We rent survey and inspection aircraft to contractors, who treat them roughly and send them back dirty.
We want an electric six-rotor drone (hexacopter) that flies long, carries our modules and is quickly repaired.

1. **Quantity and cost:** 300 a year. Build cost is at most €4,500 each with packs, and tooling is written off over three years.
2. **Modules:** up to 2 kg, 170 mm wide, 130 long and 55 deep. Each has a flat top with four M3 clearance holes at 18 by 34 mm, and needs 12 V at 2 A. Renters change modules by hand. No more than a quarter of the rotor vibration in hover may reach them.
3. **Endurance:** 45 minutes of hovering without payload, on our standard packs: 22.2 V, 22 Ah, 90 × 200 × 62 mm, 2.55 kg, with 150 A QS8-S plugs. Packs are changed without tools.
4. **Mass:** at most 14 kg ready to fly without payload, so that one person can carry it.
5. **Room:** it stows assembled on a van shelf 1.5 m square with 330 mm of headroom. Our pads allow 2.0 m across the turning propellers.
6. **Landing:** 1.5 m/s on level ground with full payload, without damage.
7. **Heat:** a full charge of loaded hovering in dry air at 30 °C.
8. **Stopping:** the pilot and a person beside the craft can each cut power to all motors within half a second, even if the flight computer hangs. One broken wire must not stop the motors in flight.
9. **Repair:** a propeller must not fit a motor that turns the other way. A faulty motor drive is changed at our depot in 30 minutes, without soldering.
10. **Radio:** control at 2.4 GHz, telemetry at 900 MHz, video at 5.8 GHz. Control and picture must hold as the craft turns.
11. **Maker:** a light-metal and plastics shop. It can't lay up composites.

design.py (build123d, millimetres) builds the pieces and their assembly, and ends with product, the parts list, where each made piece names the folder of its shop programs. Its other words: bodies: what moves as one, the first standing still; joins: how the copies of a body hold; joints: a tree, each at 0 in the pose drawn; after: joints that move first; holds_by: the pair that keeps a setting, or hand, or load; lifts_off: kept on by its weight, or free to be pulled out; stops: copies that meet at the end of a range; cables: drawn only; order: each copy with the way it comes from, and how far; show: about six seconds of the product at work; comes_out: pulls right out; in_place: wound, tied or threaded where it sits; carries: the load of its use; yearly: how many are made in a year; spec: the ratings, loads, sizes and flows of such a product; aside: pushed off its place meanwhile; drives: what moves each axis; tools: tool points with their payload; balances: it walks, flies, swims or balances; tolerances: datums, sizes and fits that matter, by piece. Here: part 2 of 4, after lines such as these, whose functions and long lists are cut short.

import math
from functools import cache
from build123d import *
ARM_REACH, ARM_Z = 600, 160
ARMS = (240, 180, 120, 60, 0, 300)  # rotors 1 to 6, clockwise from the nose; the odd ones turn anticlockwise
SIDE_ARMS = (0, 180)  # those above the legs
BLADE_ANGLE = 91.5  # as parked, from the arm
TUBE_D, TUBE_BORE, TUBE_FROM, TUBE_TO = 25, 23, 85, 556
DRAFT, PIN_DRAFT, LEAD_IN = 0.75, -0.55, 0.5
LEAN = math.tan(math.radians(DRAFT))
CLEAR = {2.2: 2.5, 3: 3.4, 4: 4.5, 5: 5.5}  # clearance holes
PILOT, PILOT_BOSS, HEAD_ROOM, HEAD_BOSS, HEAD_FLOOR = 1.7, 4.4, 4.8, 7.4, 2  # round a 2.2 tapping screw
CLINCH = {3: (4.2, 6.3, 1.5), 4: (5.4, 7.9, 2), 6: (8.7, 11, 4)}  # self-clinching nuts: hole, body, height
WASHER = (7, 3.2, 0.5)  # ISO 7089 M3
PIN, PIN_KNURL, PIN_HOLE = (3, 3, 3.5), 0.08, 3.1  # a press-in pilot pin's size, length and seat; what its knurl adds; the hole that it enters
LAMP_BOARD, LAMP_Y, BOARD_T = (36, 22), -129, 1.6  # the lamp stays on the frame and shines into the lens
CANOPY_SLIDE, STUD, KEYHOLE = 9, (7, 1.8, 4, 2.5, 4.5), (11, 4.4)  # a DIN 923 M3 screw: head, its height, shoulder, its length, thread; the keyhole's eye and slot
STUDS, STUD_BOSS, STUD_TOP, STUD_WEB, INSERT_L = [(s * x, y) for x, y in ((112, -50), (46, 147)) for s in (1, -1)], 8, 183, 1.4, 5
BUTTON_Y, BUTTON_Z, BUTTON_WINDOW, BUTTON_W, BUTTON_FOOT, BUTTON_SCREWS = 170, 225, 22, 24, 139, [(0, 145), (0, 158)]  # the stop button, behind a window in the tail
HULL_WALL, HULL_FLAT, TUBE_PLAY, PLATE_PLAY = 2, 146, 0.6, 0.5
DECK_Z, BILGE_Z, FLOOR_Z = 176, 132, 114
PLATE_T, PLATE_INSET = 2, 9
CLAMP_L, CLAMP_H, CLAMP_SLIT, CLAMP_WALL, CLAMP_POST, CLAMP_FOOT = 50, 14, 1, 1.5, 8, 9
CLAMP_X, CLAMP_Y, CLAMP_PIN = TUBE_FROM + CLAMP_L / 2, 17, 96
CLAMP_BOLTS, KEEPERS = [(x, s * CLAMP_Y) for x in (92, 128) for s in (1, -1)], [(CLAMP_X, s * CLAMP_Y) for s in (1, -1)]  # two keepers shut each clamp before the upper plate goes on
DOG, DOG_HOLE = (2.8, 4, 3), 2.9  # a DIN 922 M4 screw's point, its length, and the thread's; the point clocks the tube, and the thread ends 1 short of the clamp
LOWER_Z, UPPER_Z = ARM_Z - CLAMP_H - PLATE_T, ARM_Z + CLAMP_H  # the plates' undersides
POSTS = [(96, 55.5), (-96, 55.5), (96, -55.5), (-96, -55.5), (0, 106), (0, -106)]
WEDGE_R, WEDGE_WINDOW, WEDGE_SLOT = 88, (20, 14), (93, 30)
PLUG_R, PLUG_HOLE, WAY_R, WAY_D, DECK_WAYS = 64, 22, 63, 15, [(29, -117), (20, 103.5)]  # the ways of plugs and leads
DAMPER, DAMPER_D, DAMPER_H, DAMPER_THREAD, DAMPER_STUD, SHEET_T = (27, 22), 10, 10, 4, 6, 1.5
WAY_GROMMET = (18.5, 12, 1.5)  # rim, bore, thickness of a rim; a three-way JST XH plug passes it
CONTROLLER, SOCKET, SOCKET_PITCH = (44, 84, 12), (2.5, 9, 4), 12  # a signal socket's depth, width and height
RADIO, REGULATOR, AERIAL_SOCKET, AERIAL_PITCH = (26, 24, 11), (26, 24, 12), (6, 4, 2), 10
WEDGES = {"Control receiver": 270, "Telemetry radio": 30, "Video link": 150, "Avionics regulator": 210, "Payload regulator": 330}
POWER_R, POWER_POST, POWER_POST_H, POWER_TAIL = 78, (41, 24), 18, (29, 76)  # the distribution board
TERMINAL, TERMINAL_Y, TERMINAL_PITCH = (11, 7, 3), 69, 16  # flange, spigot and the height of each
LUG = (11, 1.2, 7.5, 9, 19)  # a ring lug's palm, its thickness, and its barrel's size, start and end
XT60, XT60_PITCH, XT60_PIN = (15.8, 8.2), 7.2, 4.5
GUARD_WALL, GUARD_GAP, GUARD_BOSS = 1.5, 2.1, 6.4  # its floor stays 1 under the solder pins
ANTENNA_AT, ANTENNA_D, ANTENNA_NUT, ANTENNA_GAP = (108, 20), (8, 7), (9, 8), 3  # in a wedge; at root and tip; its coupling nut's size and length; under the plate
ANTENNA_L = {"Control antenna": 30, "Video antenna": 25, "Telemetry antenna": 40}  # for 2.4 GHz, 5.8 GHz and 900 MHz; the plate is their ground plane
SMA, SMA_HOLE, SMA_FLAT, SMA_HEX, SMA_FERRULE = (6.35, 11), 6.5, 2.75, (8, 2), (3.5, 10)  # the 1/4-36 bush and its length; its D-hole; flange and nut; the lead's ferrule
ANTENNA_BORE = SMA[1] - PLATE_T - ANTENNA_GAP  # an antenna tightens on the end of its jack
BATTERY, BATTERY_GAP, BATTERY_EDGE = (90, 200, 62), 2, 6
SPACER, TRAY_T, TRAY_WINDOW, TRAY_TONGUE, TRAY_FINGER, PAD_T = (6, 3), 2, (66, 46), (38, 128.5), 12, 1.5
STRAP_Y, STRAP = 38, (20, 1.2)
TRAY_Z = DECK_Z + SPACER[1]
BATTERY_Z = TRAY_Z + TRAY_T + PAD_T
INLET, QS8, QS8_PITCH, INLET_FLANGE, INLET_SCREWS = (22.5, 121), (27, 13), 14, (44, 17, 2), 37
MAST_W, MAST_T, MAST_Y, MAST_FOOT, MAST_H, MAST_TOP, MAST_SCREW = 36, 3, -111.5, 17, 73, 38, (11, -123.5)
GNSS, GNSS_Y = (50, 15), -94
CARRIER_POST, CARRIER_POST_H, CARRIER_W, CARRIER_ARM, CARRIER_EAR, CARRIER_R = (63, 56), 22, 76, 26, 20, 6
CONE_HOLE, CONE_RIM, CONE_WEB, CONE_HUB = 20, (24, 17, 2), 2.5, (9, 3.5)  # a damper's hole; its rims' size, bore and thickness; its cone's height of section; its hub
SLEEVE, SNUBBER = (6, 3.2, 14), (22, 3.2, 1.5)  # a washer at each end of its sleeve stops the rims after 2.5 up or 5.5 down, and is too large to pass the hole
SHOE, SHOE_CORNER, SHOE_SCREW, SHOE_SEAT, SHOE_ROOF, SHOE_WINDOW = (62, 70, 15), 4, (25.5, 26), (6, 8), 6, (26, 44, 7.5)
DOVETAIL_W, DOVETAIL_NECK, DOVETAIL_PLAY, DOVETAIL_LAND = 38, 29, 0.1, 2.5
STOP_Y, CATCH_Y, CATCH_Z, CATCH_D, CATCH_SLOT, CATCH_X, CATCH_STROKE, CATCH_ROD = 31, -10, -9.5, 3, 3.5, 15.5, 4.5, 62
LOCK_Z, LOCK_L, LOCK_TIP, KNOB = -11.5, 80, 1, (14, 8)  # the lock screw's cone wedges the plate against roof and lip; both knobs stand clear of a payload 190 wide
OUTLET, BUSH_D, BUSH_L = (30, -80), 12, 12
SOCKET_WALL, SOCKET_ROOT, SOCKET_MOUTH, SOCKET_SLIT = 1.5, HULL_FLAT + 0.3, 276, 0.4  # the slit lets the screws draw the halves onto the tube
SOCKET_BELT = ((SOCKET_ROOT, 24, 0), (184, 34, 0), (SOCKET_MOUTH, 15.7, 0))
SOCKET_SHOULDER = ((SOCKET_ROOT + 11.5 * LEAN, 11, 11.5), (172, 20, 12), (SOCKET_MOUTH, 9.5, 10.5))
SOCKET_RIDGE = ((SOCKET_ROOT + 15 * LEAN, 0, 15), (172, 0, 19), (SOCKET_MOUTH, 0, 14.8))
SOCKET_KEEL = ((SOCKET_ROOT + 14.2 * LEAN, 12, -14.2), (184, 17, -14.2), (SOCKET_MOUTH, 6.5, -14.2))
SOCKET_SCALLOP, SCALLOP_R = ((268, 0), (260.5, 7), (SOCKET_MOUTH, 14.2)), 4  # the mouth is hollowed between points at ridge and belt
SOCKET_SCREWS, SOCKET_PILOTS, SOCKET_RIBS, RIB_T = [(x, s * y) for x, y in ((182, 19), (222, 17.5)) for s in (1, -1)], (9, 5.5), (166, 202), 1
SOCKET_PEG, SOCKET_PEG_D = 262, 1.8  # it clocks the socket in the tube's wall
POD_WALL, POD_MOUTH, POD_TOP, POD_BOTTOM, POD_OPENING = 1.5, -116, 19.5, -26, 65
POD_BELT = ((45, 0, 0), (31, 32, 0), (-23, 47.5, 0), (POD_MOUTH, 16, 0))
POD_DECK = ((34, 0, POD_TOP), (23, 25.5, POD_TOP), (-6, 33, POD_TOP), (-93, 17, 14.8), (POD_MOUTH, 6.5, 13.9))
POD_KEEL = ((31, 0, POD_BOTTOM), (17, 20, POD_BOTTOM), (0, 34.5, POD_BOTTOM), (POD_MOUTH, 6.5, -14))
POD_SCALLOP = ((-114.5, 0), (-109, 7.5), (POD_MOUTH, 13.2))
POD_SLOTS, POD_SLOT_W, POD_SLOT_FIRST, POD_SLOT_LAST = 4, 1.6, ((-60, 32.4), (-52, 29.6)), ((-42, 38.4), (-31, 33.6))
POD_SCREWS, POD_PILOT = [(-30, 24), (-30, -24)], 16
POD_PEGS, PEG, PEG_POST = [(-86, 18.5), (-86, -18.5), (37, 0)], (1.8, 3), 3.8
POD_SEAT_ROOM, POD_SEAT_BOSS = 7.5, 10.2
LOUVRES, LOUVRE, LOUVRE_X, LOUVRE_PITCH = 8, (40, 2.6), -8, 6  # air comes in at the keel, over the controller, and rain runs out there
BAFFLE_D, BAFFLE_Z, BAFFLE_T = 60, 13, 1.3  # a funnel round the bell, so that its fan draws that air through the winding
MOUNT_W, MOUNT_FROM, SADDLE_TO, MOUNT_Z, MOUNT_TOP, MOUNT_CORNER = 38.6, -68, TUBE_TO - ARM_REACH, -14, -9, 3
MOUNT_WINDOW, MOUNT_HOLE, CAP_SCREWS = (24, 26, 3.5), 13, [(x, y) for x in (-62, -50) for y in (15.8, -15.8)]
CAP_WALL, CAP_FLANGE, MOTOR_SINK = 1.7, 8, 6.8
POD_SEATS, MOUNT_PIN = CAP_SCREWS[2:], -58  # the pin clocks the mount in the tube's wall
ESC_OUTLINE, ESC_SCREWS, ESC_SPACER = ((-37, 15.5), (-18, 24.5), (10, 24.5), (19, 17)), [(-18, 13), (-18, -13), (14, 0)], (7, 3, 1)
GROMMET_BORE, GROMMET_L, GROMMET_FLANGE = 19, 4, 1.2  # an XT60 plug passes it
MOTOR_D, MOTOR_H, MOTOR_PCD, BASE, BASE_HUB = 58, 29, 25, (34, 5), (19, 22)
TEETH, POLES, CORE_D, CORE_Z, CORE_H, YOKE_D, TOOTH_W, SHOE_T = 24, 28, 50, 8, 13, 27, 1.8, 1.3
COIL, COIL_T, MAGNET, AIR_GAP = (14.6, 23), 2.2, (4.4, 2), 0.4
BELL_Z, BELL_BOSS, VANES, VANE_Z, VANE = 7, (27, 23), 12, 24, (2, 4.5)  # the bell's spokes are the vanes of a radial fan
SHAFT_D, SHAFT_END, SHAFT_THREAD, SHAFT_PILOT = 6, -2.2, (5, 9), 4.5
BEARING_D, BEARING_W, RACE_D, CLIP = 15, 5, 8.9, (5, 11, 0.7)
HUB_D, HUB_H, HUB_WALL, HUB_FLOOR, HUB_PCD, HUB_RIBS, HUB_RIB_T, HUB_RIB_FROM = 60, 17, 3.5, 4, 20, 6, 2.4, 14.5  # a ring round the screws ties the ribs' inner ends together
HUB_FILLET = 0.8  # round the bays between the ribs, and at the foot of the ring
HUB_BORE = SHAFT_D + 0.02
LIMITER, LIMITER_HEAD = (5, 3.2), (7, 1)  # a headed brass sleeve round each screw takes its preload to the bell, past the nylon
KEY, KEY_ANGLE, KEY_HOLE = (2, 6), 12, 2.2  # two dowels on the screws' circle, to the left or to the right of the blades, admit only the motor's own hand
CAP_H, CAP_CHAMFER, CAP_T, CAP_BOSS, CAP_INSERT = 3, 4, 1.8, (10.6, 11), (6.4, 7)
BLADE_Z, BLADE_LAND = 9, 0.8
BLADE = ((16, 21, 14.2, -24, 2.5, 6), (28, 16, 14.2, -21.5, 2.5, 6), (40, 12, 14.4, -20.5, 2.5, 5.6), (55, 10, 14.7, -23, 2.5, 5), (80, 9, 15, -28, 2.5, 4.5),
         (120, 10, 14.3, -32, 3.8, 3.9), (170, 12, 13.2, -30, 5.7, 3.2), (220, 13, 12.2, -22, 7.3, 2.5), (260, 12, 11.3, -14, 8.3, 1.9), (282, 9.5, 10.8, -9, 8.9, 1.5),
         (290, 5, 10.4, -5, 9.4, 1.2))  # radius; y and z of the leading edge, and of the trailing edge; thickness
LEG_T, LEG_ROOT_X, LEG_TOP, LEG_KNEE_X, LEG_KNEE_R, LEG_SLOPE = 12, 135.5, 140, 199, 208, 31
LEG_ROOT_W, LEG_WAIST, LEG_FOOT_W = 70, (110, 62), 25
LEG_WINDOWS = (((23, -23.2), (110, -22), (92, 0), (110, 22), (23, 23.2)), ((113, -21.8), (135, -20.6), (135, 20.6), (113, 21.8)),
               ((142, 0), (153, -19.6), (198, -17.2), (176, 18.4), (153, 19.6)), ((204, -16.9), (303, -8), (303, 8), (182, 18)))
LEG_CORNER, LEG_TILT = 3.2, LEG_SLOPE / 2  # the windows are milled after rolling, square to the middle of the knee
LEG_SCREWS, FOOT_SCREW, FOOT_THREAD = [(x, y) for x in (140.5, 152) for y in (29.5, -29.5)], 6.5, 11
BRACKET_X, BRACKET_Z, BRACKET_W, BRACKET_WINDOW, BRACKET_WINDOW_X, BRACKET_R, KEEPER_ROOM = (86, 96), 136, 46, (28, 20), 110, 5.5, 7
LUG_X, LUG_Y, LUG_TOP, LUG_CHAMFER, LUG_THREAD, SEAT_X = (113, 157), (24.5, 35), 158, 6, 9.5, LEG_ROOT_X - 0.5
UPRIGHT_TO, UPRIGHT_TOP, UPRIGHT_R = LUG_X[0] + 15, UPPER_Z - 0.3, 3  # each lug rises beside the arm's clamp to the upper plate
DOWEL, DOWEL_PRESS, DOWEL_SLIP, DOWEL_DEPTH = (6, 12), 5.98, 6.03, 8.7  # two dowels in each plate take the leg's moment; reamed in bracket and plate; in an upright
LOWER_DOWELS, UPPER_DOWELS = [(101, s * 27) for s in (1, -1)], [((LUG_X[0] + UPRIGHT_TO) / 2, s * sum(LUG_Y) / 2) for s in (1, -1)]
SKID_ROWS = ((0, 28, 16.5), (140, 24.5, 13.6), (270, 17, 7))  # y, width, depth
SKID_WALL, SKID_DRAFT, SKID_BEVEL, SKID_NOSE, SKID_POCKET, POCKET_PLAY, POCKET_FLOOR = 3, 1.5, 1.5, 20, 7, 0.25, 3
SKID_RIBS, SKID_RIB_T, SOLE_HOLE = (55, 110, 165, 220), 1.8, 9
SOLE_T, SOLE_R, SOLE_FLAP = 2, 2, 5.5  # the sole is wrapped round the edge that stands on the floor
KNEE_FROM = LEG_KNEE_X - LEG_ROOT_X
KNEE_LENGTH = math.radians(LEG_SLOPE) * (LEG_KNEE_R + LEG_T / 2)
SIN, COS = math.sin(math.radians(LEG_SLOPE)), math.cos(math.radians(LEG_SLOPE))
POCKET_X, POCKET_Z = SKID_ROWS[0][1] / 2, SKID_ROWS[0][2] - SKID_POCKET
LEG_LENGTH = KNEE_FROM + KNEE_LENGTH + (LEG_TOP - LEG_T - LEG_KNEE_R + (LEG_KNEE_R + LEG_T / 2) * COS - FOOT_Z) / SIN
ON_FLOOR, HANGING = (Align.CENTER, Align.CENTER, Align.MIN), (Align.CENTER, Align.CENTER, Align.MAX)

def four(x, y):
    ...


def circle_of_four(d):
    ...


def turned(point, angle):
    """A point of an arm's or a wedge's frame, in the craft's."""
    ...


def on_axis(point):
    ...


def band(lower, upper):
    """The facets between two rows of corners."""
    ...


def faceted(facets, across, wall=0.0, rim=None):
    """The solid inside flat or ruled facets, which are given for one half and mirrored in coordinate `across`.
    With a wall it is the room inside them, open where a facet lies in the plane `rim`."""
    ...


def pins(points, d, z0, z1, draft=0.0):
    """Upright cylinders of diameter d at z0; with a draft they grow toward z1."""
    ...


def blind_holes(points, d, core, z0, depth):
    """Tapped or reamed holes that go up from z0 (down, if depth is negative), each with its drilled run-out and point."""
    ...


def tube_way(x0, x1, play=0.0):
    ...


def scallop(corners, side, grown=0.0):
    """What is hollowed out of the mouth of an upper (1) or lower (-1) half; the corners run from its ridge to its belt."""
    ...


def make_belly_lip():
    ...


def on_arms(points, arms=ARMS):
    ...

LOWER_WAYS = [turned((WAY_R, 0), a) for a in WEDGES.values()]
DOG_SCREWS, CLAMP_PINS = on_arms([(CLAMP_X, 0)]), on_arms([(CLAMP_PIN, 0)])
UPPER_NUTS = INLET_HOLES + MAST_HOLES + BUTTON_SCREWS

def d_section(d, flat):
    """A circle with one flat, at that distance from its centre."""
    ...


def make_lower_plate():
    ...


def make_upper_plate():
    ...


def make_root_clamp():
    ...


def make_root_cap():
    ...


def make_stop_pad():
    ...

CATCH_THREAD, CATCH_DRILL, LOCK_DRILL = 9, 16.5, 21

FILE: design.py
# ======== Arm

@cache
def socket_body(side, wall=0.0):
    """The upper (1) or lower (-1) half."""
    rows = [SOCKET_BELT, SOCKET_SHOULDER, SOCKET_RIDGE] if side > 0 else [SOCKET_BELT, SOCKET_KEEL, [on_axis(p) for p in SOCKET_KEEL]]
    ends = [[on_axis(SOCKET_BELT[k]), *(row[k] for row in rows)] for k in (0, -1)]
    body = faceted([*band(rows[0], rows[1]), *band(rows[1], rows[2]), *ends, (ends[0][0], *SOCKET_BELT, ends[1][0])], 1, wall, Plane.XY)
    return body - scallop(SOCKET_SCALLOP, side, wall)


def socket_half(side):
    with BuildPart() as half:
        with BuildSketch():
            with Locations([(x, 0) for x in SOCKET_RIBS]):
                Rectangle(RIB_T, 80)
        extrude(amount=side * 20, taper=-DRAFT)
        add(pins(SOCKET_SCREWS, PILOT_BOSS if side > 0 else HEAD_BOSS, 0, side * 20, DRAFT))
        add(socket_body(side, SOCKET_WALL / 2), mode=Mode.INTERSECT)
        add(socket_body(side) - socket_body(side, SOCKET_WALL))
        add(tube_way(TUBE_FROM, TUBE_TO), mode=Mode.SUBTRACT)
        if side > 0:
            add(pins(SOCKET_SCREWS[:2], PILOT, 0, SOCKET_PILOTS[0], PIN_DRAFT) + pins(SOCKET_SCREWS[2:], PILOT, 0, SOCKET_PILOTS[1], PIN_DRAFT), mode=Mode.SUBTRACT)
        else:
            add(pins(SOCKET_SCREWS, CLEAR[2.2], 0, -HEAD_FLOOR) + pins(SOCKET_SCREWS, HEAD_ROOM, -HEAD_FLOOR, -20, DRAFT), mode=Mode.SUBTRACT)
            add(pins([(SOCKET_PEG, 0)], SOCKET_PEG_D, -TUBE_BORE / 2, -TUBE_D / 2 - SOCKET_WALL / 2))
            split(bisect_by=Plane.XY.offset(-SOCKET_SLIT), keep=Keep.BOTTOM)
    return half.part


def make_socket_top():
    return socket_half(1)


def make_socket_bottom():
    return socket_half(-1)


@cache
def pod_body(side, wall=0.0):
    """The upper (1) or lower (-1) half."""
    tip, shoulder, wide, mouth = POD_BELT
    a, b, c, *neck = POD_DECK if side > 0 else POD_KEEL
    spine = [c, *neck]
    flank = [(wide, neck[0], c), (wide, mouth, neck[0]), (mouth, *neck)] if side > 0 else [(wide, mouth, *neck, c)]  # a crease crosses the upper one
    body = faceted([*band((tip, shoulder, wide), (a, b, c)), *flank, (a, b, c, on_axis(c)),
                    *band(spine, [on_axis(p) for p in spine]), (on_axis(mouth), mouth, neck[-1], on_axis(neck[-1])), (*POD_BELT, on_axis(mouth))], 1, wall, Plane.XY)
    return body - scallop(POD_SCALLOP, side, wall)


def pod_tube_way(grown=0.0):
    return tube_way(POD_MOUTH - 40, MOUNT_FROM, TUBE_PLAY / 3 + grown)


def pod_funnel(grown=0.0):
    """The room inside the baffle; it runs on through the deck."""
    flare = (POD_OPENING - BAFFLE_D) / 2 / (POD_TOP - BAFFLE_Z)
    return Solid.make_cone(BAFFLE_D / 2 + grown, POD_OPENING / 2 + grown + flare, POD_TOP + 1 - BAFFLE_Z, Plane.XY.offset(BAFFLE_Z))


def make_pod_top():
    with BuildPart() as pod:
        add(pod_funnel(BAFFLE_T))
        add(pins(POD_SCREWS, PILOT_BOSS, 0, POD_TOP, DRAFT) + pins(POD_PEGS, PEG_POST - 0.8, 0, POD_TOP, DRAFT))
        add(pod_body(1, POD_WALL / 2), mode=Mode.INTERSECT)
        add(pod_body(1) - pod_body(1, POD_WALL))
        add(pins(POD_PEGS, PEG[0], 0, -PEG[1]))
        chamfer(pod.edges().group_by(Axis.Z)[0], 0.3)
        add(pod_tube_way(), mode=Mode.SUBTRACT)
        add(pod_funnel(), mode=Mode.SUBTRACT)
        add(pins(POD_SCREWS, PILOT, 0, POD_PILOT, PIN_DRAFT), mode=Mode.SUBTRACT)
    return pod.part


def make_pod_bottom():
    with BuildPart() as pod:
        add(pins(POD_SCREWS, HEAD_BOSS, 0, POD_BOTTOM, DRAFT) + pins(POD_PEGS, PEG_POST, 0, POD_BOTTOM, DRAFT) + pins(POD_SEATS, POD_SEAT_BOSS, MOUNT_Z, POD_BOTTOM, DRAFT))
        add(pod_body(-1, POD_WALL / 2), mode=Mode.INTERSECT)
        add(pod_body(-1) - pod_body(-1, POD_WALL))
        add(pod_tube_way(), mode=Mode.SUBTRACT)
        add(pins(POD_SCREWS, CLEAR[2.2], 0, -HEAD_FLOOR) + pins(POD_SCREWS, HEAD_ROOM, -HEAD_FLOOR, POD_BOTTOM, DRAFT), mode=Mode.SUBTRACT)
        add(pins(POD_SEATS, CLEAR[3], MOUNT_Z, MOUNT_Z - HEAD_FLOOR) + pins(POD_SEATS, POD_SEAT_ROOM, MOUNT_Z - HEAD_FLOOR, POD_BOTTOM, DRAFT), mode=Mode.SUBTRACT)
        add(pins(POD_PEGS, PEG[0] + 0.15, 0, -2 * PEG[1]), mode=Mode.SUBTRACT)
        with BuildSketch():
            for k in range(POD_SLOTS):
                start, end = (Vector(a) + (Vector(b) - Vector(a)) * k / (POD_SLOTS - 1) for a, b in zip(POD_SLOT_FIRST, POD_SLOT_LAST))
                SlotCenterPoint((start + end) / 2, end, POD_SLOT_W)
            mirror(about=Plane.XZ)
            with Locations((LOUVRE_X, 0)):
                with GridLocations(LOUVRE_PITCH, 0, LOUVRES, 1):
                    SlotOverall(*LOUVRE, rotation=90)
        extrude(amount=POD_BOTTOM, mode=Mode.SUBTRACT)
    return pod.part


def mount_outline(x0, inset=0.0):
    """From x0 to a round end about the motor."""
    with BuildSketch(mode=Mode.PRIVATE) as outline:
        Circle(MOUNT_W / 2 - inset)
        Rectangle(-x0, MOUNT_W - 2 * inset, align=(Align.MAX, Align.CENTER))
        fillet(outline.vertices().group_by(Axis.X)[0], MOUNT_CORNER)
    return outline.sketch


WINDOW_X = SADDLE_TO + MOUNT_WINDOW[0] / 2


def make_motor_mount():
    with BuildPart() as mount:
        with BuildSketch(Plane.XY.offset(MOUNT_Z)):
            add(mount_outline(MOUNT_FROM))
            with Locations((WINDOW_X, 0)):
                RectangleRounded(*MOUNT_WINDOW, mode=Mode.SUBTRACT)
            Circle(MOUNT_HOLE / 2, mode=Mode.SUBTRACT)
            with Locations(CAP_SCREWS + ESC_SCREWS):
                Circle(1.5, mode=Mode.SUBTRACT)
            with Locations((MOUNT_PIN, 0)):
                Circle(PIN[2] / 2, mode=Mode.SUBTRACT)
        extrude(amount=-MOUNT_Z - CLAMP_SLIT / 2)
        with Locations((SADDLE_TO, 0, MOUNT_TOP)):
            Box(100, MOUNT_W, 20, align=(Align.MIN, Align.CENTER, Align.MIN), mode=Mode.SUBTRACT)
        add(tube_way(MOUNT_FROM, WINDOW_X), mode=Mode.SUBTRACT)
        with Locations(Plane.XY.offset(MOUNT_Z).reverse()):
            with Locations(circle_of_four(MOTOR_PCD)):
                CounterSinkHole(CLEAR[3] / 2, MOTOR_SINK / 2, MOUNT_TOP - MOUNT_Z, 90)
    return mount.part


def cap_profile():
    with BuildSketch(mode=Mode.PRIVATE) as profile:
        Circle(TUBE_D / 2 + CAP_WALL)
        Rectangle(MOUNT_W, CLAMP_SLIT + 2 * CAP_FLANGE)
        Circle(TUBE_D / 2, mode=Mode.SUBTRACT)
        split(bisect_by=Plane.XZ.offset(-CLAMP_SLIT / 2), keep=Keep.BOTTOM)
    return profile.sketch


def make_mount_cap():
    with BuildPart() as cap:
        with BuildSketch(Plane.YZ.offset(MOUNT_FROM)):
            add(cap_profile())
        extrude(amount=SADDLE_TO - MOUNT_FROM)
        add(pins(CAP_SCREWS, CLEAR[3], 0, CLAMP_H), mode=Mode.SUBTRACT)
    return cap.part


def make_speed_controller():
    """The bare board; it is fitted parts down in the incoming air, with a gap between its back and the warm mount."""
    with BuildPart() as board:
        with BuildSketch() as outline:
            Polygon(*((x, -y) for x, y in ESC_OUTLINE), *ESC_OUTLINE[::-1], align=None)
            fillet(outline.vertices(), 2)
            with Locations(ESC_SCREWS):
                Circle(1.6, mode=Mode.SUBTRACT)
        extrude(amount=BOARD_T)
    return board.part


# ======== Propeller

def blade_section(hand, r, lead_y, lead_z, trail_y, trail_z, thick):
    """A cambered section with blunt edges, thickest a third of the way back."""
    spots = ((0, 0), (0.04, 0.45), (0.14, 0.82), (0.32, 1), (0.6, 0.78), (0.82, 0.4), (1, 0))
    skins = [[Vector(r, hand * (lead_y + (trail_y - lead_y) * u), lead_z + (trail_z - lead_z) * u + way * (BLADE_LAND / 2 + share * (thick - BLADE_LAND) * t)) for u, t in spots]
             for way, share in ((1, 0.8), (-1, 0.2))]
    return Wire([*(Edge.make_spline(s, parameters=[u for u, _ in spots]) for s in skins), *(Edge.make_line(skins[0][k], skins[1][k]) for k in (0, -1))])


@cache
def blade(hand):
    return Solid.make_loft([blade_section(hand, *row) for row in BLADE])


def key_places(hand):
    return [turned((HUB_PCD / 2, 0), hand * KEY_ANGLE + a) for a in (0, 180)]


def propeller(hand):
    """Anticlockwise (1) or clockwise (-1), seen from above."""
    # Each is balanced to G6.3 (1.2 g mm) with epoxy in the bays between the hub's ribs, which is not drawn
    with BuildPart() as prop:
        with BuildSketch(Plane.XZ):
            Polygon((0, 0), (HUB_D / 2 - BLADE_Z * LEAN, 0), (HUB_D / 2, BLADE_Z), (HUB_D / 2 - (HUB_H - BLADE_Z) * LEAN, HUB_H), (0, HUB_H), align=None)
        revolve(axis=Axis.Z)
        with PolarLocations(0, 2):
            add(blade(hand))
        add(pins([(0, 0)], HUB_D - 2 * HUB_WALL, HUB_FLOOR, HUB_H + 3, DRAFT), mode=Mode.SUBTRACT)
        with BuildSketch(Plane.XY.offset(HUB_FLOOR)):
            Circle(HUB_RIB_FROM + HUB_RIB_T)
            with PolarLocations(0, HUB_RIBS):
                Rectangle(HUB_D / 2 - HUB_WALL / 2, HUB_RIB_T, align=(Align.MIN, Align.CENTER))
            Circle(HUB_RIB_FROM, mode=Mode.SUBTRACT)
        extrude(amount=HUB_H - HUB_FLOOR - 3, taper=DRAFT)
        floor = prop.faces().filter_by(Plane.XY).group_by(Axis.Z)[1]
        corners = [v for bay in floor.sort_by(SortBy.AREA)[:HUB_RIBS] for v in bay.vertices()]
        fillet([edge for edge in prop.edges() if edge in floor.edges() or any(v in corners for v in edge.vertices())], HUB_FILLET)
        add(pins(circle_of_four(HUB_PCD), LIMITER[0], 0, HUB_FLOOR) + pins(key_places(hand), KEY_HOLE, 0, HUB_FLOOR), mode=Mode.SUBTRACT)
        with Locations(Plane.XY.reverse()):
            CounterSinkHole(HUB_BORE / 2, HUB_BORE / 2 + LEAD_IN, HUB_FLOOR, 90)
    return prop.part


def make_propeller_ccw():
    return propeller(1)


def make_propeller_cw():
    return propeller(-1)


def make_hub_cap():
    """It stands on z = 0, the hub's rim; its spigot and boss reach down into the hub."""
    outer, spigot, boss = HUB_D / 2 - 0.1, HUB_D / 2 - HUB_WALL - 0.2, CAP_BOSS[0] / 2
    roof, seat, bore = CAP_H - CAP_T, CAP_INSERT[1] - CAP_BOSS[1], CAP_INSERT[0] / 2  # the seat is for an M5 heat-set insert
    with BuildPart() as cap:
        with BuildSketch(Plane.XZ):
            Polygon((0, CAP_H), (0, roof), (bore - 0.3, roof), (bore - 0.2, seat), (bore, seat), (bore, -CAP_BOSS[1]), (boss, -CAP_BOSS[1]), (boss + 0.2, roof), (spigot - 1.6, roof),
                    (spigot - 1.3, -1.5), (spigot - 0.2, -1.5), (spigot, 0), (outer, 0), (outer - 0.05, 0.6), (HUB_D / 2 - CAP_CHAMFER, CAP_H), align=None)
        revolve(axis=Axis.Z)
    return cap.part


# ======== Leg and skid

def on_leg(s, y, depth):
    """Where a point of the flat blank lies after rolling; depth is measured from the upper face."""
    turn = min(max(s - KNEE_FROM, 0), KNEE_LENGTH) / (LEG_KNEE_R + LEG_T / 2)
    run, r = min(s - KNEE_FROM, 0) + max(s - KNEE_FROM - KNEE_LENGTH, 0), LEG_KNEE_R + LEG_T - depth
    return Vector(LEG_KNEE_X + r * math.sin(turn) + run * math.cos(turn), y, LEG_TOP - LEG_T - LEG_KNEE_R + r * math.cos(turn) - run * math.sin(turn))


def leg_blank(past=0.0):
    edge = [(-past, LEG_ROOT_W / 2), (LEG_WAIST[0], LEG_WAIST[1] / 2), (LEG_LENGTH - SKID_POCKET - 2, LEG_FOOT_W / 2), (LEG_LENGTH + past, LEG_FOOT_W / 2)]
    return [*edge, *((s, -y) for s, y in edge[::-1])]


KNEE = Plane(on_leg(KNEE_FROM + KNEE_LENGTH / 2, 0, 0), x_dir=Vector(1, 0, 0).rotate(Axis.Y, LEG_TILT), z_dir=Vector(0, 0, 1).rotate(Axis.Y, LEG_TILT))  # on top of the knee


def leg_windows(hand):
    """As seen square to the knee; the last web slants the same way on both legs."""
    with BuildSketch(mode=Mode.PRIVATE) as windows:
        for window in LEG_WINDOWS:
            corners = [(KNEE.to_local_coords(on_leg(s, 0, LEG_T / 2)).X, hand * y) for s, y in window]
            Polygon(*corners[::hand], align=None)
        fillet(windows.vertices(), LEG_CORNER)
    return windows.sketch


def rolled(outline):
    """An outline of the flat blank as a knife that stands square to the rolled leg."""
    steps, sides = [k / 12 for k in range(13)], list(zip(outline, [*outline[1:], outline[0]]))
    edges = [[Edge.make_spline([on_leg(s0 + (s1 - s0) * u, y0 + (y1 - y0) * u, depth) for u in steps], parameters=steps) for (s0, y0), (s1, y1) in sides] for depth in (-1, LEG_T + 1)]
    return Shell([Face.make_surface_from_curves(a, b) for a, b in zip(*edges)])


FOOT = Plane(on_leg(LEG_LENGTH, 0, LEG_T / 2), x_dir=(SIN, 0, COS), z_dir=(-COS, 0, SIN))  # the leg's end, looking up the leg
FOOT_HOLES = [(0, FOOT_SCREW), (0, -FOOT_SCREW)]


def leg(hand):
    marks = (0, KNEE_FROM, KNEE_FROM + KNEE_LENGTH / 2, KNEE_FROM + KNEE_LENGTH, LEG_LENGTH)
    upper, lower = ([(p.X, p.Z) for p in (on_leg(s, 0, depth) for s in marks)] for depth in (0, LEG_T))
    with BuildPart() as arch:
        with BuildSketch(Plane.XZ):
            with BuildLine():
                Polyline(upper[1], upper[0], lower[0], lower[1])
                ThreePointArc(*lower[1:4])
                Polyline(lower[3], lower[4], upper[4], upper[3])
                ThreePointArc(*upper[1:4])
            make_face()
        extrude(amount=LEG_ROOT_W / 2 + 2, both=True)
        add(max(arch.part.split(rolled(leg_blank(1)), Keep.ALL), key=lambda s: s.volume), mode=Mode.REPLACE)
        with BuildSketch(KNEE):
            add(leg_windows(hand))
        extrude(amount=-LEG_TOP, mode=Mode.SUBTRACT)
        add(pins(LEG_SCREWS, CLEAR[5], LEG_TOP - LEG_T, LEG_TOP), mode=Mode.SUBTRACT)
        add([FOOT * hole for hole in blind_holes(FOOT_HOLES, 4, 3.3, 0, FOOT_THREAD)], mode=Mode.SUBTRACT)
    return arch.part


def make_leg_right():
    return leg(1)


def make_leg_left():
    return leg(-1)


BRACKET_HALF = [(BRACKET_X[0], BRACKET_W / 2), (BRACKET_X[1], LUG_Y[1]), (LUG_X[1], LUG_Y[1]), (LUG_X[1], LUG_Y[0]), (SEAT_X, LUG_Y[0])]


def bracket_outline():
    with BuildSketch(mode=Mode.PRIVATE) as outline:
        Polygon(*((x, -y) for x, y in BRACKET_HALF), *BRACKET_HALF[::-1], align=None)
        fillet([v for v in outline.vertices() if v.X < LUG_X[1] - 1], BRACKET_R)
    return outline.sketch


def make_leg_bracket():
    with BuildPart() as bracket:
        with BuildSketch(Plane.XY.offset(BRACKET_Z)):
            add(bracket_outline())
            with Locations((BRACKET_WINDOW_X, 0)):
                RectangleRounded(*BRACKET_WINDOW, BRACKET_R, mode=Mode.SUBTRACT)
            with Locations(KEEPERS):
                Circle(KEEPER_ROOM / 2, mode=Mode.SUBTRACT)
            with Locations(CLAMP_BOLTS):
                Circle(2, mode=Mode.SUBTRACT)
            with Locations(LOWER_DOWELS):
                Circle(DOWEL_PRESS / 2, mode=Mode.SUBTRACT)
        extrude(amount=LOWER_Z - BRACKET_Z)
        with BuildSketch(Plane.XY.offset(LOWER_Z)):
            with Locations([(sum(LUG_X) / 2, s * sum(LUG_Y) / 2) for s in (1, -1)]):
                Rectangle(LUG_X[1] - LUG_X[0], LUG_Y[1] - LUG_Y[0])
        extrude(amount=LUG_TOP - LOWER_Z)
        chamfer(bracket.edges().group_by(Axis.Z)[-1].group_by(Axis.X)[-1], LUG_CHAMFER)
        with BuildSketch(Plane.XY.offset(LUG_TOP)):
            with Locations(UPPER_DOWELS):
                Rectangle(UPRIGHT_TO - LUG_X[0], LUG_Y[1] - LUG_Y[0])
        extrude(amount=UPRIGHT_TOP - LUG_TOP)
        fillet([e for e in bracket.edges().filter_by(Axis.Y) if math.dist((e.center().X, e.center().Z), (UPRIGHT_TO, LUG_TOP)) < 0.01], UPRIGHT_R)
        add(blind_holes(UPPER_DOWELS, DOWEL_PRESS, DOWEL[0] - 0.2, UPRIGHT_TOP, -DOWEL_DEPTH), mode=Mode.SUBTRACT)
        with Locations((SEAT_X, 0, LEG_TOP)):
            Box(40, 80, 10, align=(Align.MIN, Align.CENTER, Align.MAX), mode=Mode.SUBTRACT)
        add(blind_holes(LEG_SCREWS, 5, 4.2, LEG_TOP, LUG_THREAD), mode=Mode.SUBTRACT)
    return bracket.part


@cache
def skid_body(wall=0.0):
    """A bar that tapers to both ends, with bevelled edges and ends, and draft from the bevel at its sole; the room inside it is square at the sole."""
    lean, rows = math.tan(math.radians(SKID_DRAFT)), [(-y, w, d) for y, w, d in SKID_ROWS[:0:-1]] + list(SKID_ROWS)
    sections = []
    for y, width, depth in rows:
        end, top = math.copysign(abs(y) == SKID_ROWS[-1][0], y), depth - wall
        side = [(wall, 0), (wall + top * lean, top)] if wall else [(SKID_BEVEL, 0), (0, SKID_BEVEL), ((top - 2 * SKID_BEVEL) * lean, top - SKID_BEVEL), (SKID_BEVEL + top * lean, top)]
        corners = [*side, *((width - x, z) for x, z in side[::-1])]
        sections.append(Wire.make_polygon([(x, y - end * (wall + z * math.tan(math.radians(SKID_NOSE))), z) for x, z in corners]))
    return Solid.make_loft(sections)


def skid_pocket(wall=0.0):
    """The socket for the leg's end; with a wall, the boss round it."""
    with BuildPart(mode=Mode.PRIVATE) as pocket:
        with BuildSketch(Plane.XY.offset(POCKET_Z - POCKET_FLOOR * wall / SKID_WALL)):
            with Locations((POCKET_X, 0)):
                Rectangle(LEG_T + 2 * (POCKET_PLAY + wall), LEG_FOOT_W + 2 * (POCKET_PLAY + wall))
        extrude(amount=SKID_POCKET + POCKET_FLOOR + 1, taper=-DRAFT)
    return pocket.part


SKID_HOLES = [(POCKET_X + x, y) for x, y in FOOT_HOLES]


def make_skid():
    with BuildPart() as skid:
        with BuildSketch():
            with Locations([(POCKET_X, s * y) for y in SKID_RIBS for s in (1, -1)]):
                Rectangle(40, SKID_RIB_T)
        extrude(amount=SKID_ROWS[0][2], taper=-DRAFT)
        add(skid_pocket(SKID_WALL))
        add(skid_body(SKID_WALL / 2), mode=Mode.INTERSECT)
        add(skid_body() - skid_body(SKID_WALL))
        add(skid_pocket(), mode=Mode.SUBTRACT)
        add(pins(SKID_HOLES, CLEAR[4], 0, POCKET_Z), mode=Mode.SUBTRACT)
    return skid.part


SOLE_L = SKID_ROWS[-1][0] - SKID_WALL  # half its length


def sole_floor(x0):
    """The part that closes the skid's channel, from x0 on."""
    end, middle = (row[1] - SKID_BEVEL for row in (SKID_ROWS[-1], SKID_ROWS[0]))
    with BuildSketch(mode=Mode.PRIVATE) as floor:
        with BuildLine():
            Polyline((end, SOLE_L), (x0, SOLE_L), (x0, -SOLE_L), (end, -SOLE_L))
            ThreePointArc((end, -SOLE_L), (middle, 0), (end, SOLE_L))
        make_face()
        with Locations(SKID_HOLES):
            Circle(SOLE_HOLE / 2, mode=Mode.SUBTRACT)  # the skid's screws pass through
    return floor.sketch


def make_skid_sole():
    half = SOLE_T / 2
    with BuildPart() as sole:
        with BuildSketch(Plane.XZ):
            with BuildLine():
                FilletPolyline((SOLE_R + 1, half), (-half, half), (-half, SOLE_T + SOLE_FLAP), radius=SOLE_R + half)
            trace(line_width=SOLE_T)
        extrude(amount=SOLE_L, both=True)
        with BuildSketch():
            add(sole_floor(SOLE_R))
        extrude(amount=SOLE_T)
    return sole.part

# ======== Bought: the motor, a 24-tooth, 28-pole outrunner

def make_motor_base():
    with BuildPart() as base:
        Cylinder(BASE[0] / 2, BASE[1], align=ON_FLOOR)
        Cylinder(BASE_HUB[0] / 2, BASE_HUB[1], align=ON_FLOOR)
        Cylinder(BEARING_D / 2 - 1, BASE_HUB[1], align=ON_FLOOR, mode=Mode.SUBTRACT)
        with Locations((0, 0, 0), (0, 0, BASE_HUB[1] - BEARING_W)):
            Cylinder(BEARING_D / 2, BEARING_W, align=ON_FLOOR, mode=Mode.SUBTRACT)
        add(pins(circle_of_four(MOTOR_PCD), 3, 0, BASE[1]), mode=Mode.SUBTRACT)
    return base.part


def make_motor_core():
    with BuildPart() as core:
        with BuildSketch(Plane.XY.offset(CORE_Z)):
            Circle(CORE_D / 2)
            Circle(CORE_D / 2 - SHOE_T, mode=Mode.SUBTRACT)
            with PolarLocations(CORE_D / 2, TEETH, 180 / TEETH):
                Rectangle(4, 1.4, mode=Mode.SUBTRACT)
            with PolarLocations(0, TEETH // 2, 0, 180):
                Rectangle(CORE_D - SHOE_T, TOOTH_W)
            Circle(YOKE_D / 2)
            Circle(BASE_HUB[0] / 2, mode=Mode.SUBTRACT)
        extrude(amount=CORE_H)
    return core.part


def make_motor_winding():
    with BuildPart() as winding:
        with BuildSketch(Plane.YZ.offset(COIL[0]), mode=Mode.PRIVATE) as turn:
            with Locations((0, CORE_Z + CORE_H / 2)):
                SlotOverall(CORE_H + 2 * COIL_T, 2 * TOOTH_W, rotation=90)
                Rectangle(TOOTH_W, CORE_H, mode=Mode.SUBTRACT)
        coil = extrude(turn.sketch, COIL[1] - COIL[0], mode=Mode.PRIVATE)
        with PolarLocations(0, TEETH):
            add(coil)
        with BuildSketch(Plane.XY.offset(CORE_Z - COIL_T - 0.3)):  # the links between the coils
            Circle(COIL[0] + 4)
            Circle(COIL[0] + 1, mode=Mode.SUBTRACT)
        extrude(amount=1.2)
    return winding.part


IRON_R = CORE_D / 2 + AIR_GAP + MAGNET[1]


def make_motor_magnets():
    with BuildPart() as magnets:
        with BuildSketch(Plane.XY.offset(CORE_Z)):
            Circle(IRON_R)
            Circle(IRON_R - MAGNET[1], mode=Mode.SUBTRACT)
            with PolarLocations(IRON_R - MAGNET[1], POLES):
                Rectangle(3, 2 * math.pi * (IRON_R - MAGNET[1]) / POLES - MAGNET[0], mode=Mode.SUBTRACT)
        extrude(amount=CORE_H)
    return magnets.part


def make_motor_bell():
    """Back iron, vanes, propeller seat and shaft."""
    pilot, shaft = MOTOR_H + SHAFT_PILOT, SHAFT_D / 2
    with BuildPart() as bell:
        with BuildSketch(Plane.XY.offset(BELL_Z)):
            Circle(MOTOR_D / 2)
            Circle(IRON_R, mode=Mode.SUBTRACT)
        extrude(amount=VANE_Z + 0.5 - BELL_Z)
        with BuildSketch(Plane.XY.offset(VANE_Z)):
            with PolarLocations(0, VANES // 2, 0, 180):
                Rectangle(MOTOR_D - 0.5, VANE[0])
        extrude(amount=VANE[1])
        with BuildSketch(Plane.XZ):
            Polygon((0, SHAFT_END), (shaft, SHAFT_END), (shaft, -CLIP[2] - 0.05), (CLIP[0] / 2, -CLIP[2] - 0.05), (CLIP[0] / 2, 0), (shaft, 0), (shaft, BASE_HUB[1]),
                    (RACE_D / 2 - 0.2, BASE_HUB[1]), (RACE_D / 2 - 0.2, BELL_BOSS[1]), (BELL_BOSS[0] / 2, BELL_BOSS[1]), (BELL_BOSS[0] / 2, MOTOR_H), (shaft, MOTOR_H),
                    (shaft, pilot - 0.5), (SHAFT_THREAD[0] / 2, pilot), (SHAFT_THREAD[0] / 2, pilot + SHAFT_THREAD[1]), (0, pilot + SHAFT_THREAD[1]), align=None)
        revolve(axis=Axis.Z)
        add(pins(circle_of_four(HUB_PCD), 3, BELL_BOSS[1], MOTOR_H), mode=Mode.SUBTRACT)
        add(pins(key_places(1) + key_places(-1), KEY[0] - 0.02, MOTOR_H - KEY[1] / 2, MOTOR_H), mode=Mode.SUBTRACT)
    return bell.part


def make_ring(outside, bore, height):
    """A bearing ring, spacer, washer or insert, from z = 0."""
    with BuildPart(mode=Mode.PRIVATE) as ring:
        with BuildSketch():
            Circle(outside / 2)
            Circle(bore / 2, mode=Mode.SUBTRACT)
        extrude(amount=height)
    return ring.part


def make_circlip():
    with BuildPart() as clip:
        with BuildSketch():
            Circle(CLIP[1] / 2)
            Circle(CLIP[0] / 2, mode=Mode.SUBTRACT)
            Rectangle(CLIP[1], 0.8 * CLIP[0], align=(Align.MIN, Align.CENTER), mode=Mode.SUBTRACT)
        extrude(amount=CLIP[2])
    return clip.part


# ======== Bought: stock and units

def make_arm_tube():
    with BuildPart() as tube:
        with BuildSketch(Plane.YZ.offset(TUBE_FROM)):
            Circle(TUBE_D / 2)
            Circle(TUBE_BORE / 2, mode=Mode.SUBTRACT)
        extrude(amount=TUBE_TO - TUBE_FROM)
        for x, d in ((CLAMP_X, DOG_HOLE), (SOCKET_PEG, SOCKET_PEG_D + 0.2), (ARM_REACH + MOUNT_PIN, PIN_HOLE)):  # in one line, through the lower wall only
            add(pins([(x, 0)], d, -TUBE_D, 0), mode=Mode.SUBTRACT)
    return tube.part


def make_grommet():
    with BuildPart() as grommet:
        Cylinder(TUBE_D / 2 - 0.3, GROMMET_FLANGE, align=ON_FLOOR)
        Cylinder(TUBE_BORE / 2 + 0.1, GROMMET_L, align=HANGING)
        chamfer(grommet.edges().sort_by(Axis.Z)[0], LEAD_IN)
        Hole(GROMMET_BORE / 2)
    return grommet.part


def make_way_grommet():
    """It sits in a plate whose underside is z = 0."""
    rim, bore, thick = WAY_GROMMET
    with BuildPart() as grommet:
        with Locations((0, 0, -thick)):
            Cylinder(rim / 2, PLATE_T + 2 * thick, align=ON_FLOOR)
        chamfer(grommet.edges().filter_by(GeomType.CIRCLE), 2 * LEAD_IN)
        add(make_ring(rim, WAY_D, PLATE_T), mode=Mode.SUBTRACT)
        Hole(bore / 2)
    return grommet.part


def make_case(size, sockets, aerials=0):
    """The case of an electronic unit. Its keyed sockets are given as rows: the way that they face, and their number."""
    with BuildPart() as case:
        with BuildSketch():
            RectangleRounded(*size[:2], 2.5)
        extrude(amount=size[2])
        chamfer(case.edges().group_by(Axis.Z)[-1], 1)
        for angle, count in sockets:
            with Locations(Rot(0, 0, angle) * Pos(size[angle % 180 // 90] / 2, 0, size[2] / 2)):
                with GridLocations(0, SOCKET_PITCH, 1, count):
                    Box(*SOCKET, align=(Align.MAX, Align.CENTER, Align.CENTER), mode=Mode.SUBTRACT)
        if aerials:
            with Locations((AERIAL_SOCKET[0], 0, size[2])):
                with GridLocations(0, AERIAL_PITCH, 1, aerials):
                    Cylinder(AERIAL_SOCKET[1] / 2, AERIAL_SOCKET[2], align=HANGING, mode=Mode.SUBTRACT)  # an MMCX socket
    return case.part


def make_positioning_unit():
    with BuildPart() as unit:
        Cylinder(GNSS[0] / 2, GNSS[1], align=ON_FLOOR)
        fillet(unit.edges().sort_by(Axis.Z)[-1], 6)
    return unit.part


def make_battery():
    with BuildPart() as pack:
        Box(*BATTERY, align=ON_FLOOR)
        fillet(pack.edges().filter_by(Axis.Z), BATTERY_EDGE)
        fillet(pack.edges().group_by(Axis.Z)[-1], 3)
    return pack.part


def make_battery_strap():
    """Round both packs and the deck, whose underside is z = 0."""
    width, height = 2 * BATTERY[0] + BATTERY_GAP, BATTERY_Z + BATTERY[2] - TRAY_Z
    with BuildPart() as strap:
        with BuildSketch(Plane.XZ):
            with Locations((0, height / 2)):
                RectangleRounded(width + 2 * STRAP[1], height + 2 * STRAP[1], 2 * STRAP[1])
                Rectangle(width, height, mode=Mode.SUBTRACT)
        extrude(amount=STRAP[0] / 2, both=True)
    return strap.part


def keyed(length, width):
    """The section of a power plug: two corners are cut off at its minus end, +x, so that it fits one way only."""
    with BuildSketch(mode=Mode.PRIVATE) as section:
        Rectangle(length, width)
        chamfer(section.vertices().group_by(Axis.X)[-1], width / 4)
    return section.sketch


def make_xt_socket(size, height, flange=None):
    """It stands on z = 0, or hangs from a flange there."""
    top = flange[2] + 2 if flange else height
    with BuildPart() as socket:
        with BuildSketch(Plane.XY.offset(top)):
            add(keyed(*size))
        extrude(amount=-height)
        if flange:
            with BuildSketch():
                RectangleRounded(*flange[:2], 3)
                with GridLocations(INLET_SCREWS, 0, 2, 1):
                    Circle(1.6, mode=Mode.SUBTRACT)
            extrude(amount=flange[2])
        else:
            add(pins([(s * XT60_PITCH / 2, 0) for s in (1, -1)], XT60_PIN - 0.2, 0, -BOARD_T - 1))
        with BuildSketch(Plane.XY.offset(top)):
            add(keyed(size[0] - 2, size[1] - 2))
        extrude(amount=-8, mode=Mode.SUBTRACT)
    return socket.part


def make_xt_plug(size, height):
    """Its shoulder is at z = 0."""
    with BuildPart() as plug:
        with BuildSketch():
            add(keyed(*size))
        extrude(amount=height)
        with BuildSketch():
            add(keyed(size[0] - 1.96, size[1] - 1.96))
        extrude(amount=-7.5)
        chamfer(plug.edges().group_by(Axis.Z)[0], LEAD_IN)
    return plug.part


def make_terminal():
    """Its flange lies under the board, at z = 0."""
    flange, spigot, height = TERMINAL
    with BuildPart() as terminal:
        add(pins([(0, 0)], flange, 0, -height) + pins([(0, 0)], spigot, 0, height))
        Hole(2.5)
    return terminal.part


def make_cable_lug():
    """Its palm hangs under z = 0, and its barrel points along +y."""
    palm, thick, barrel, start, end = LUG
    with BuildPart() as lug:
        with BuildSketch():
            Circle(palm / 2)
            Rectangle(barrel - 2, start + 2, align=(Align.CENTER, Align.MIN))
            Circle(CLEAR[5] / 2, mode=Mode.SUBTRACT)
        extrude(amount=-thick)
        with Locations(Plane((0, start, barrel / 2 - thick - 0.3), z_dir=(0, 1, 0))):
            Cylinder(barrel / 2, end - start, align=ON_FLOOR)
    return lug.part


def make_antenna(length):
    """It hangs under z = 0."""
    with BuildPart() as antenna:
        Cone(ANTENNA_D[1] / 2, ANTENNA_D[0] / 2, length, align=HANGING)
        fillet(antenna.edges().sort_by(Axis.Z)[0], 2.5)
        Cylinder(ANTENNA_NUT[0] / 2, ANTENNA_NUT[1], align=HANGING)
        Cylinder(SMA[0] / 2, ANTENNA_BORE, align=HANGING, mode=Mode.SUBTRACT)
    return antenna.part


def make_antenna_jack():
    """Its flange stands on z = 0."""
    with BuildPart() as jack:
        with BuildSketch():
            RegularPolygon(SMA_HEX[0] / 2, 6, major_radius=False)
        extrude(amount=SMA_HEX[1])
        Cylinder(SMA_FERRULE[0] / 2, SMA_FERRULE[1], align=ON_FLOOR)
        with BuildSketch():
            add(d_section(SMA[0], SMA_FLAT - 0.1))
        extrude(amount=-SMA[1])
    return jack.part


def make_arming_button():
    """Its bezel and mushroom head hang under z = 0."""
    with BuildPart() as button:
        add(pins([(0, 0)], BUSH_D + 2, 0, -1.5) + pins([(0, 0)], BUSH_D - 3, -1.5, -4) + pins([(0, 0)], BUSH_D + 4, -4, -9) + pins([(0, 0)], BUSH_D, 0, BUSH_L))
        fillet(button.edges().sort_by(Axis.Z)[0], 3)
        with Locations((0, 0, BUSH_L)):
            with GridLocations(5, 5, 2, 2):
                Box(0.6, 2, 5, align=ON_FLOOR)
    return button.part


def make_panel_nut(across, thread):
    with BuildPart() as nut:
        with BuildSketch():
            RegularPolygon(across / 2, 6, major_radius=False)
            Circle(thread / 2, mode=Mode.SUBTRACT)
        extrude(amount=2)
    return nut.part


def make_payload_outlet():
    with BuildPart() as outlet:
        Cylinder(BUSH_D / 2 + 2, 2, align=HANGING)
        Cylinder(BUSH_D / 2, BUSH_L, align=ON_FLOOR)
        add(pins([(0, 0)], BUSH_D - 3, -2, 5), mode=Mode.SUBTRACT)
    return outlet.part


def make_catch_body():
    with BuildPart() as body:
        with BuildSketch():
            RegularPolygon(4, 6, major_radius=False, rotation=30)
        extrude(amount=5)
        Cylinder(3, CATCH_THREAD - 2, align=HANGING)
        Hole(CATCH_D / 2 + 0.03)
    return body.part


def make_catch_pin(reach, rod):
    """The pin of a plunger whose body seats on z = 0, with its rod and knob."""
    with BuildPart() as pin:
        add(pins([(0, 0)], CATCH_D, -reach, 5) + pins([(0, 0)], CATCH_D + 1, 5, 5 + rod) + pins([(0, 0)], KNOB[0], 5 + rod, 5 + rod + KNOB[1]))
        chamfer(pin.edges().sort_by(Axis.Z)[0], 0.4)
        fillet(pin.edges().sort_by(Axis.Z)[-1], 2)
    return pin.part


# ======== Bought: fasteners, each bearing on z = 0 with its shank toward -z

def make_screw(kind, d, length):
    head, high, key = {("cap", 3): (5.5, 3, 2.5), ("button", 3): (5.7, 1.65, 2), ("button", 4): (7.6, 2.2, 2.5), ("button", 5): (9.5, 2.75, 3), ("sunk", 3): (6.72, 1.86, 2),
                       ("tapping", 2.2): (4.2, 1.8, 0), ("thumb", 4): (*KNOB, 0)}[kind, d]
    r, point = d / 2, {"tapping": 0.8 * d, "thumb": (d - LOCK_TIP) / 2}.get(kind, 0.12 * d)
    with BuildPart() as screw:
        with BuildSketch(Plane.XZ):
            with BuildLine():
                shank = [(0, -length), (0.2 if kind == "tapping" else r - point, -length), (r, point - length)]
                if kind == "sunk":
                    Polyline(*shank, (r, -high), (head / 2, 0), (0, 0), close=True)
                elif kind == "button":
                    Polyline((0.4 * d, high), (0, high), *shank, (r, 0), (head / 2, 0), (head / 2, 0.15 * high))
                    RadiusArc((head / 2, 0.15 * high), (0.4 * d, high), -0.6 * head)
                else:
                    edge = 0.7 if kind == "tapping" else 0.3
                    Polyline(*shank, (r, 0), (head / 2, 0), (head / 2, high - edge), (head / 2 - edge, high), (0, high), close=True)
            make_face()
        revolve(axis=Axis.Z)
        with BuildSketch(Plane.XY.offset(0 if kind == "sunk" else high)):
            if key:
                RegularPolygon(key / 2, 6, major_radius=False)
            elif kind == "tapping":
                with PolarLocations(0, 2, 0, 180):
                    Rectangle(2, 0.5)
            else:
                with PolarLocations(head / 2, 24):
                    Circle(0.4)
        extrude(amount=-high if kind == "thumb" else -0.6 * high, mode=Mode.SUBTRACT)
    return screw.part


def make_stepped_screw(head, high, *steps):
    """A slotted pan head, and under it each step's diameter and length."""
    with BuildPart() as screw:
        Cylinder(head / 2, high, align=ON_FLOOR)
        for k, (d, _) in enumerate(steps, 1):
            Cylinder(d / 2, sum(length for _, length in steps[:k]), align=HANGING)
        chamfer([screw.edges().sort_by(Axis.Z)[end] for end in (0, -1)], 0.4)
        with Locations((0, 0, high)):
            Box(head, 0.8, high / 2, align=HANGING, mode=Mode.SUBTRACT)
    return screw.part


def make_limiter():
    """Its knurled shank stands on z = 0."""
    with BuildPart() as limiter:
        add(pins([(0, 0)], LIMITER[0] + PIN_KNURL, 0, HUB_FLOOR) + pins([(0, 0)], LIMITER_HEAD[0], HUB_FLOOR, HUB_FLOOR + LIMITER_HEAD[1]))
        chamfer(limiter.edges().sort_by(Axis.Z)[0], 0.2)
        Hole(LIMITER[1] / 2)
    return limiter.part


def make_clinch_nut(d):
    """Its body stands on z = 0, its shank in the sheet below."""
    hole, body, height = CLINCH[d]
    with BuildPart() as nut:
        add(pins([(0, 0)], body, 0, height) + pins([(0, 0)], hole, 0, -0.9))
        Hole(d / 2)
    return nut.part


def make_pilot_pin():
    """Its knurled shank is pressed into the sheet, flush with z = 0."""
    with BuildPart() as pin:
        add(pins([(0, 0)], PIN[2] + PIN_KNURL, 0, CLAMP_WALL) + pins([(0, 0)], PIN[0], 0, PIN[1]))
        chamfer(pin.edges().sort_by(Axis.Z)[-1], LEAD_IN)
    return pin.part


def make_dowel(d, length):
    with BuildPart() as dowel:
        Cylinder(d / 2, length, align=ON_FLOOR)
        chamfer(dowel.edges().filter_by(GeomType.CIRCLE), d / 10)
    return dowel.part


def post_thread(height):
    return min(10, height / 2 - 0.25)


def make_post(height):
    """An M3 standoff that stands on z = 0, tapped at both ends."""
    with BuildPart() as post:
        with BuildSketch():
            RegularPolygon(2.75, 6, major_radius=False)
        extrude(amount=height)
        add(pins([(0, 0)], 3, 0, post_thread(height)) + pins([(0, 0)], 3, height, height - post_thread(height)), mode=Mode.SUBTRACT)
    return post.part


def make_damper():
    with BuildPart() as damper:
        add(pins([(0, 0)], DAMPER_D, 0, DAMPER_H) + pins([(0, 0)], 3, 0, -DAMPER_STUD))
        add(pins([(0, 0)], 3, DAMPER_H, DAMPER_H - DAMPER_THREAD), mode=Mode.SUBTRACT)
    return damper.part


def make_cone_damper():
    """Its groove holds a plate whose underside is z = 0; its hub is bonded to the top of its sleeve."""
    rim, bore, thick, hub, top = CONE_RIM[0] / 2, CONE_RIM[1] / 2, CONE_RIM[2], CONE_HUB[0] / 2, SLEEVE_Z + SLEEVE[2] - CARRIER_Z
    with BuildPart() as damper:
        with BuildSketch(Plane.XZ):
            Polygon((SLEEVE[0] / 2, top), (SLEEVE[0] / 2, top - CONE_HUB[1]), (hub, top - CONE_HUB[1]), (bore, -thick), (rim, -thick), (rim, PLATE_T + thick), (bore, PLATE_T + thick),
                    (bore, CONE_WEB - thick), (hub, top - CONE_HUB[1] + CONE_WEB), (hub, top), align=None)
        revolve(axis=Axis.Z)
        chamfer([e for e in damper.edges().filter_by(GeomType.CIRCLE) if e.radius > rim - 0.1], LEAD_IN)
        add(make_ring(CONE_RIM[0], CONE_HOLE, PLATE_T), mode=Mode.SUBTRACT)
    return damper.part


# ======== Where things stand

def at(points, z, down=False):
    """Places at height z; down turns the piece over."""
    return [Pos(x, y, z) * Rot(180 * down, 0, 0) for x, y in points]


def each(frames, places):
    return [frame * place for frame in frames for place in places]


ARM = [Rot(0, 0, a) * Pos(0, 0, ARM_Z) for a in ARMS]
POD = [arm * Pos(ARM_REACH, 0, 0) for arm in ARM]
STATOR = [pod * Pos(0, 0, MOUNT_TOP) for pod in POD]
ROTOR = [stator * Rot(0, 0, BLADE_ANGLE) for stator in STATOR]
HUB = [rotor * Pos(0, 0, MOTOR_H) for rotor in ROTOR]
SIDE = [Rot(0, 0, a) for a in SIDE_ARMS]
SKID = [side * FOOT.location * Pos(-POCKET_X, 0, -POCKET_Z) for side in SIDE]
WEDGE = {name: Rot(0, 0, a) * Pos(WEDGE_R, 0, LOWER_Z + PLATE_T) for name, a in WEDGES.items()}
ESC_Z = MOUNT_Z - ESC_SPACER[2]
POWER_Z = LOWER_Z - POWER_POST_H  # the board's top
LUG_Z = POWER_Z - BOARD_T - TERMINAL[2]
GUARD_Z = POWER_Z - BOARD_T - GUARD_GAP - GUARD_WALL  # its underside
CARRIER_Z = FLOOR_Z
SLEEVE_Z = LOWER_Z - CARRIER_POST_H - SNUBBER[2] - SLEEVE[2]
BELLY_POST_H = LOWER_Z - FLOOR_Z - HULL_WALL
DAMPED_Z = LOWER_Z + PLATE_T + DAMPER_H
MAST_Z = TRAY_Z + TRAY_T
LAMP_Z = MAST_Z + MAST_T + BOARD_T  # the board's back
XT60_H, QS8_H, PLUG_H = 14, 18, 9
INLET_TOP = DECK_Z + INLET_FLANGE[2] + 2
PAYLOAD_Z = CARRIER_Z - SHOE_ROOF - DOVETAIL_PLAY
CATCH = Pos(SHOE[0] / 2, CATCH_Y, CARRIER_Z + CATCH_Z) * Rot(0, 90, 0)
LOCK_X = PAYLOAD_Z - DOVETAIL_LAND - (CARRIER_Z + LOCK_Z + LOCK_TIP / 2) - DOVETAIL_W / 2  # its tip, on the plate's flank
LOCK = Pos(LOCK_X - LOCK_L, 0, CARRIER_Z + LOCK_Z) * Rot(0, -90, 0)
LATCH_Z = UPPER_Z - CLINCH[6][2]
BUTTON = Pos(0, BUTTON_Y, BUTTON_Z) * Rot(90, 0, 0)

if __name__ == "__main__":
    socket_top, socket_bottom, pod_top, pod_bottom = make_socket_top(), make_socket_bottom(), make_pod_top(), make_pod_bottom()
    tube, grommet, clamp, root_cap, mount, mount_cap = make_arm_tube(), make_grommet(), make_root_clamp(), make_root_cap(), make_motor_mount(), make_mount_cap()
    esc, esc_spacer, ccw, cw, hub_cap = make_speed_controller(), make_ring(*ESC_SPACER), make_propeller_ccw(), make_propeller_cw(), make_hub_cap()
    base, core, winding, bell, magnets, circlip = make_motor_base(), make_motor_core(), make_motor_winding(), make_motor_bell(), make_motor_magnets(), make_circlip()
    outer_ring, inner_ring = make_ring(BEARING_D, RACE_D + 0.1, BEARING_W), make_ring(RACE_D, SHAFT_D, BEARING_W)
    bearings = at([(0, 0)], 0) + at([(0, 0)], BASE_HUB[1] - BEARING_W)
    lip, bracket, skid, sole, battery, strap, stop_pad = make_belly_lip(), make_leg_bracket(), make_skid(), make_skid_sole(), make_battery(), make_battery_strap(), make_stop_pad()
    radio, twin_radio, regulator, catch_body = make_case(RADIO, [(180, 2)], 1), make_case(RADIO, [(180, 2)], 2), make_case(REGULATOR, [(180, 2)]), make_catch_body()
    antennas, jack, jack_nut = {name: make_antenna(length) for name, length in ANTENNA_L.items()}, make_antenna_jack(), make_panel_nut(SMA_HEX[0], SMA[0])
    cone_damper, sleeve, snubber, limiter = make_cone_damper(), make_ring(*SLEEVE), make_ring(*SNUBBER), make_limiter()
    arm_socket, arm_plug, inlet, battery_plug = make_xt_socket(XT60, XT60_H), make_xt_plug(XT60, PLUG_H), make_xt_socket(QS8, QS8_H, INLET_FLANGE), make_xt_plug(QS8, 2 * PLUG_H)
    plate_post, power_post, carrier_post, belly_post = (make_post(height) for height in (2 * CLAMP_H, POWER_POST_H, CARRIER_POST_H, BELLY_POST_H))
    damper, spacer, washer, terminal, lug = make_damper(), make_ring(SPACER[0], 3.2, SPACER[1]), make_ring(*WASHER), make_terminal(), make_cable_lug()
    clinch_nut, clamp_nut, pilot_pin, key, dowel = make_clinch_nut(3), make_clinch_nut(4), make_pilot_pin(), make_dowel(*KEY), make_dowel(*DOWEL)
    rim_insert, cap_insert = make_ring(4, 3, -INSERT_L), make_ring(CAP_INSERT[0] + 0.08, SHAFT_THREAD[0], -CAP_INSERT[1])
    way_grommet, panel_nut = make_way_grommet(), make_panel_nut(BUSH_D + 2, BUSH_D)
    m3x5, m3x6, m3x8, m3x10, m3x12, m3x16, m3x25 = (make_screw("button", 3, length) for length in (5, 6, 8, 10, 12, 16, 25))
    m4x12, m4x40, m5x8, m5x20 = (make_screw("button", *size) for size in ((4, 12), (4, 40), (5, 8), (5, 20)))
    cap_m3x10, cap_m3x12, cap_m3x16, sunk_m3 = make_screw("cap", 3, 10), make_screw("cap", 3, 12), make_screw("cap", 3, 16), make_screw("sunk", 3, 10)
    stud, dog_screw = make_stepped_screw(*STUD[:2], STUD[2:4], (3, STUD[4])), make_stepped_screw(5.5, 2.4, (4, DOG[2]), DOG[:2])
    short_tapping, long_tapping = make_screw("tapping", 2.2, 6.5), make_screw("tapping", 2.2, 9.5)
    assembly = Compound(children=[
        Pos(0, 0, LOWER_Z) * make_lower_plate(),  # Lower plate-1
        Pos(0, 0, UPPER_Z) * make_upper_plate(),  # Upper plate-1
        *[p * clinch_nut for p in at(four(*DAMPER), LOWER_Z, True) + at(UPPER_NUTS, UPPER_Z, True) + at(four(*SHOE_SCREW), CARRIER_Z + PLATE_T)],  # Clinch nut
        *[p * pilot_pin for p in at(CLAMP_PINS, LOWER_Z) + each(POD, at([(MOUNT_PIN, 0)], MOUNT_Z))],  # Pilot pin
        *[p * way_grommet for p in at(LOWER_WAYS, LOWER_Z) + at(DECK_WAYS, UPPER_Z)],  # Plate grommet
        *[p * plate_post for p in at(POSTS, LOWER_Z + PLATE_T)],  # Plate standoff
        *[p * m3x10 for p in at(POSTS, LOWER_Z, True)],  # Standoff screw
        *[arm * Rot(180, 0, 0) * clamp for arm in ARM],  # Root clamp
        *[arm * root_cap for arm in ARM],  # Root cap
        *[p * m3x25 for p in at(on_arms(KEEPERS), LOWER_Z, True)],  # Keeper screw
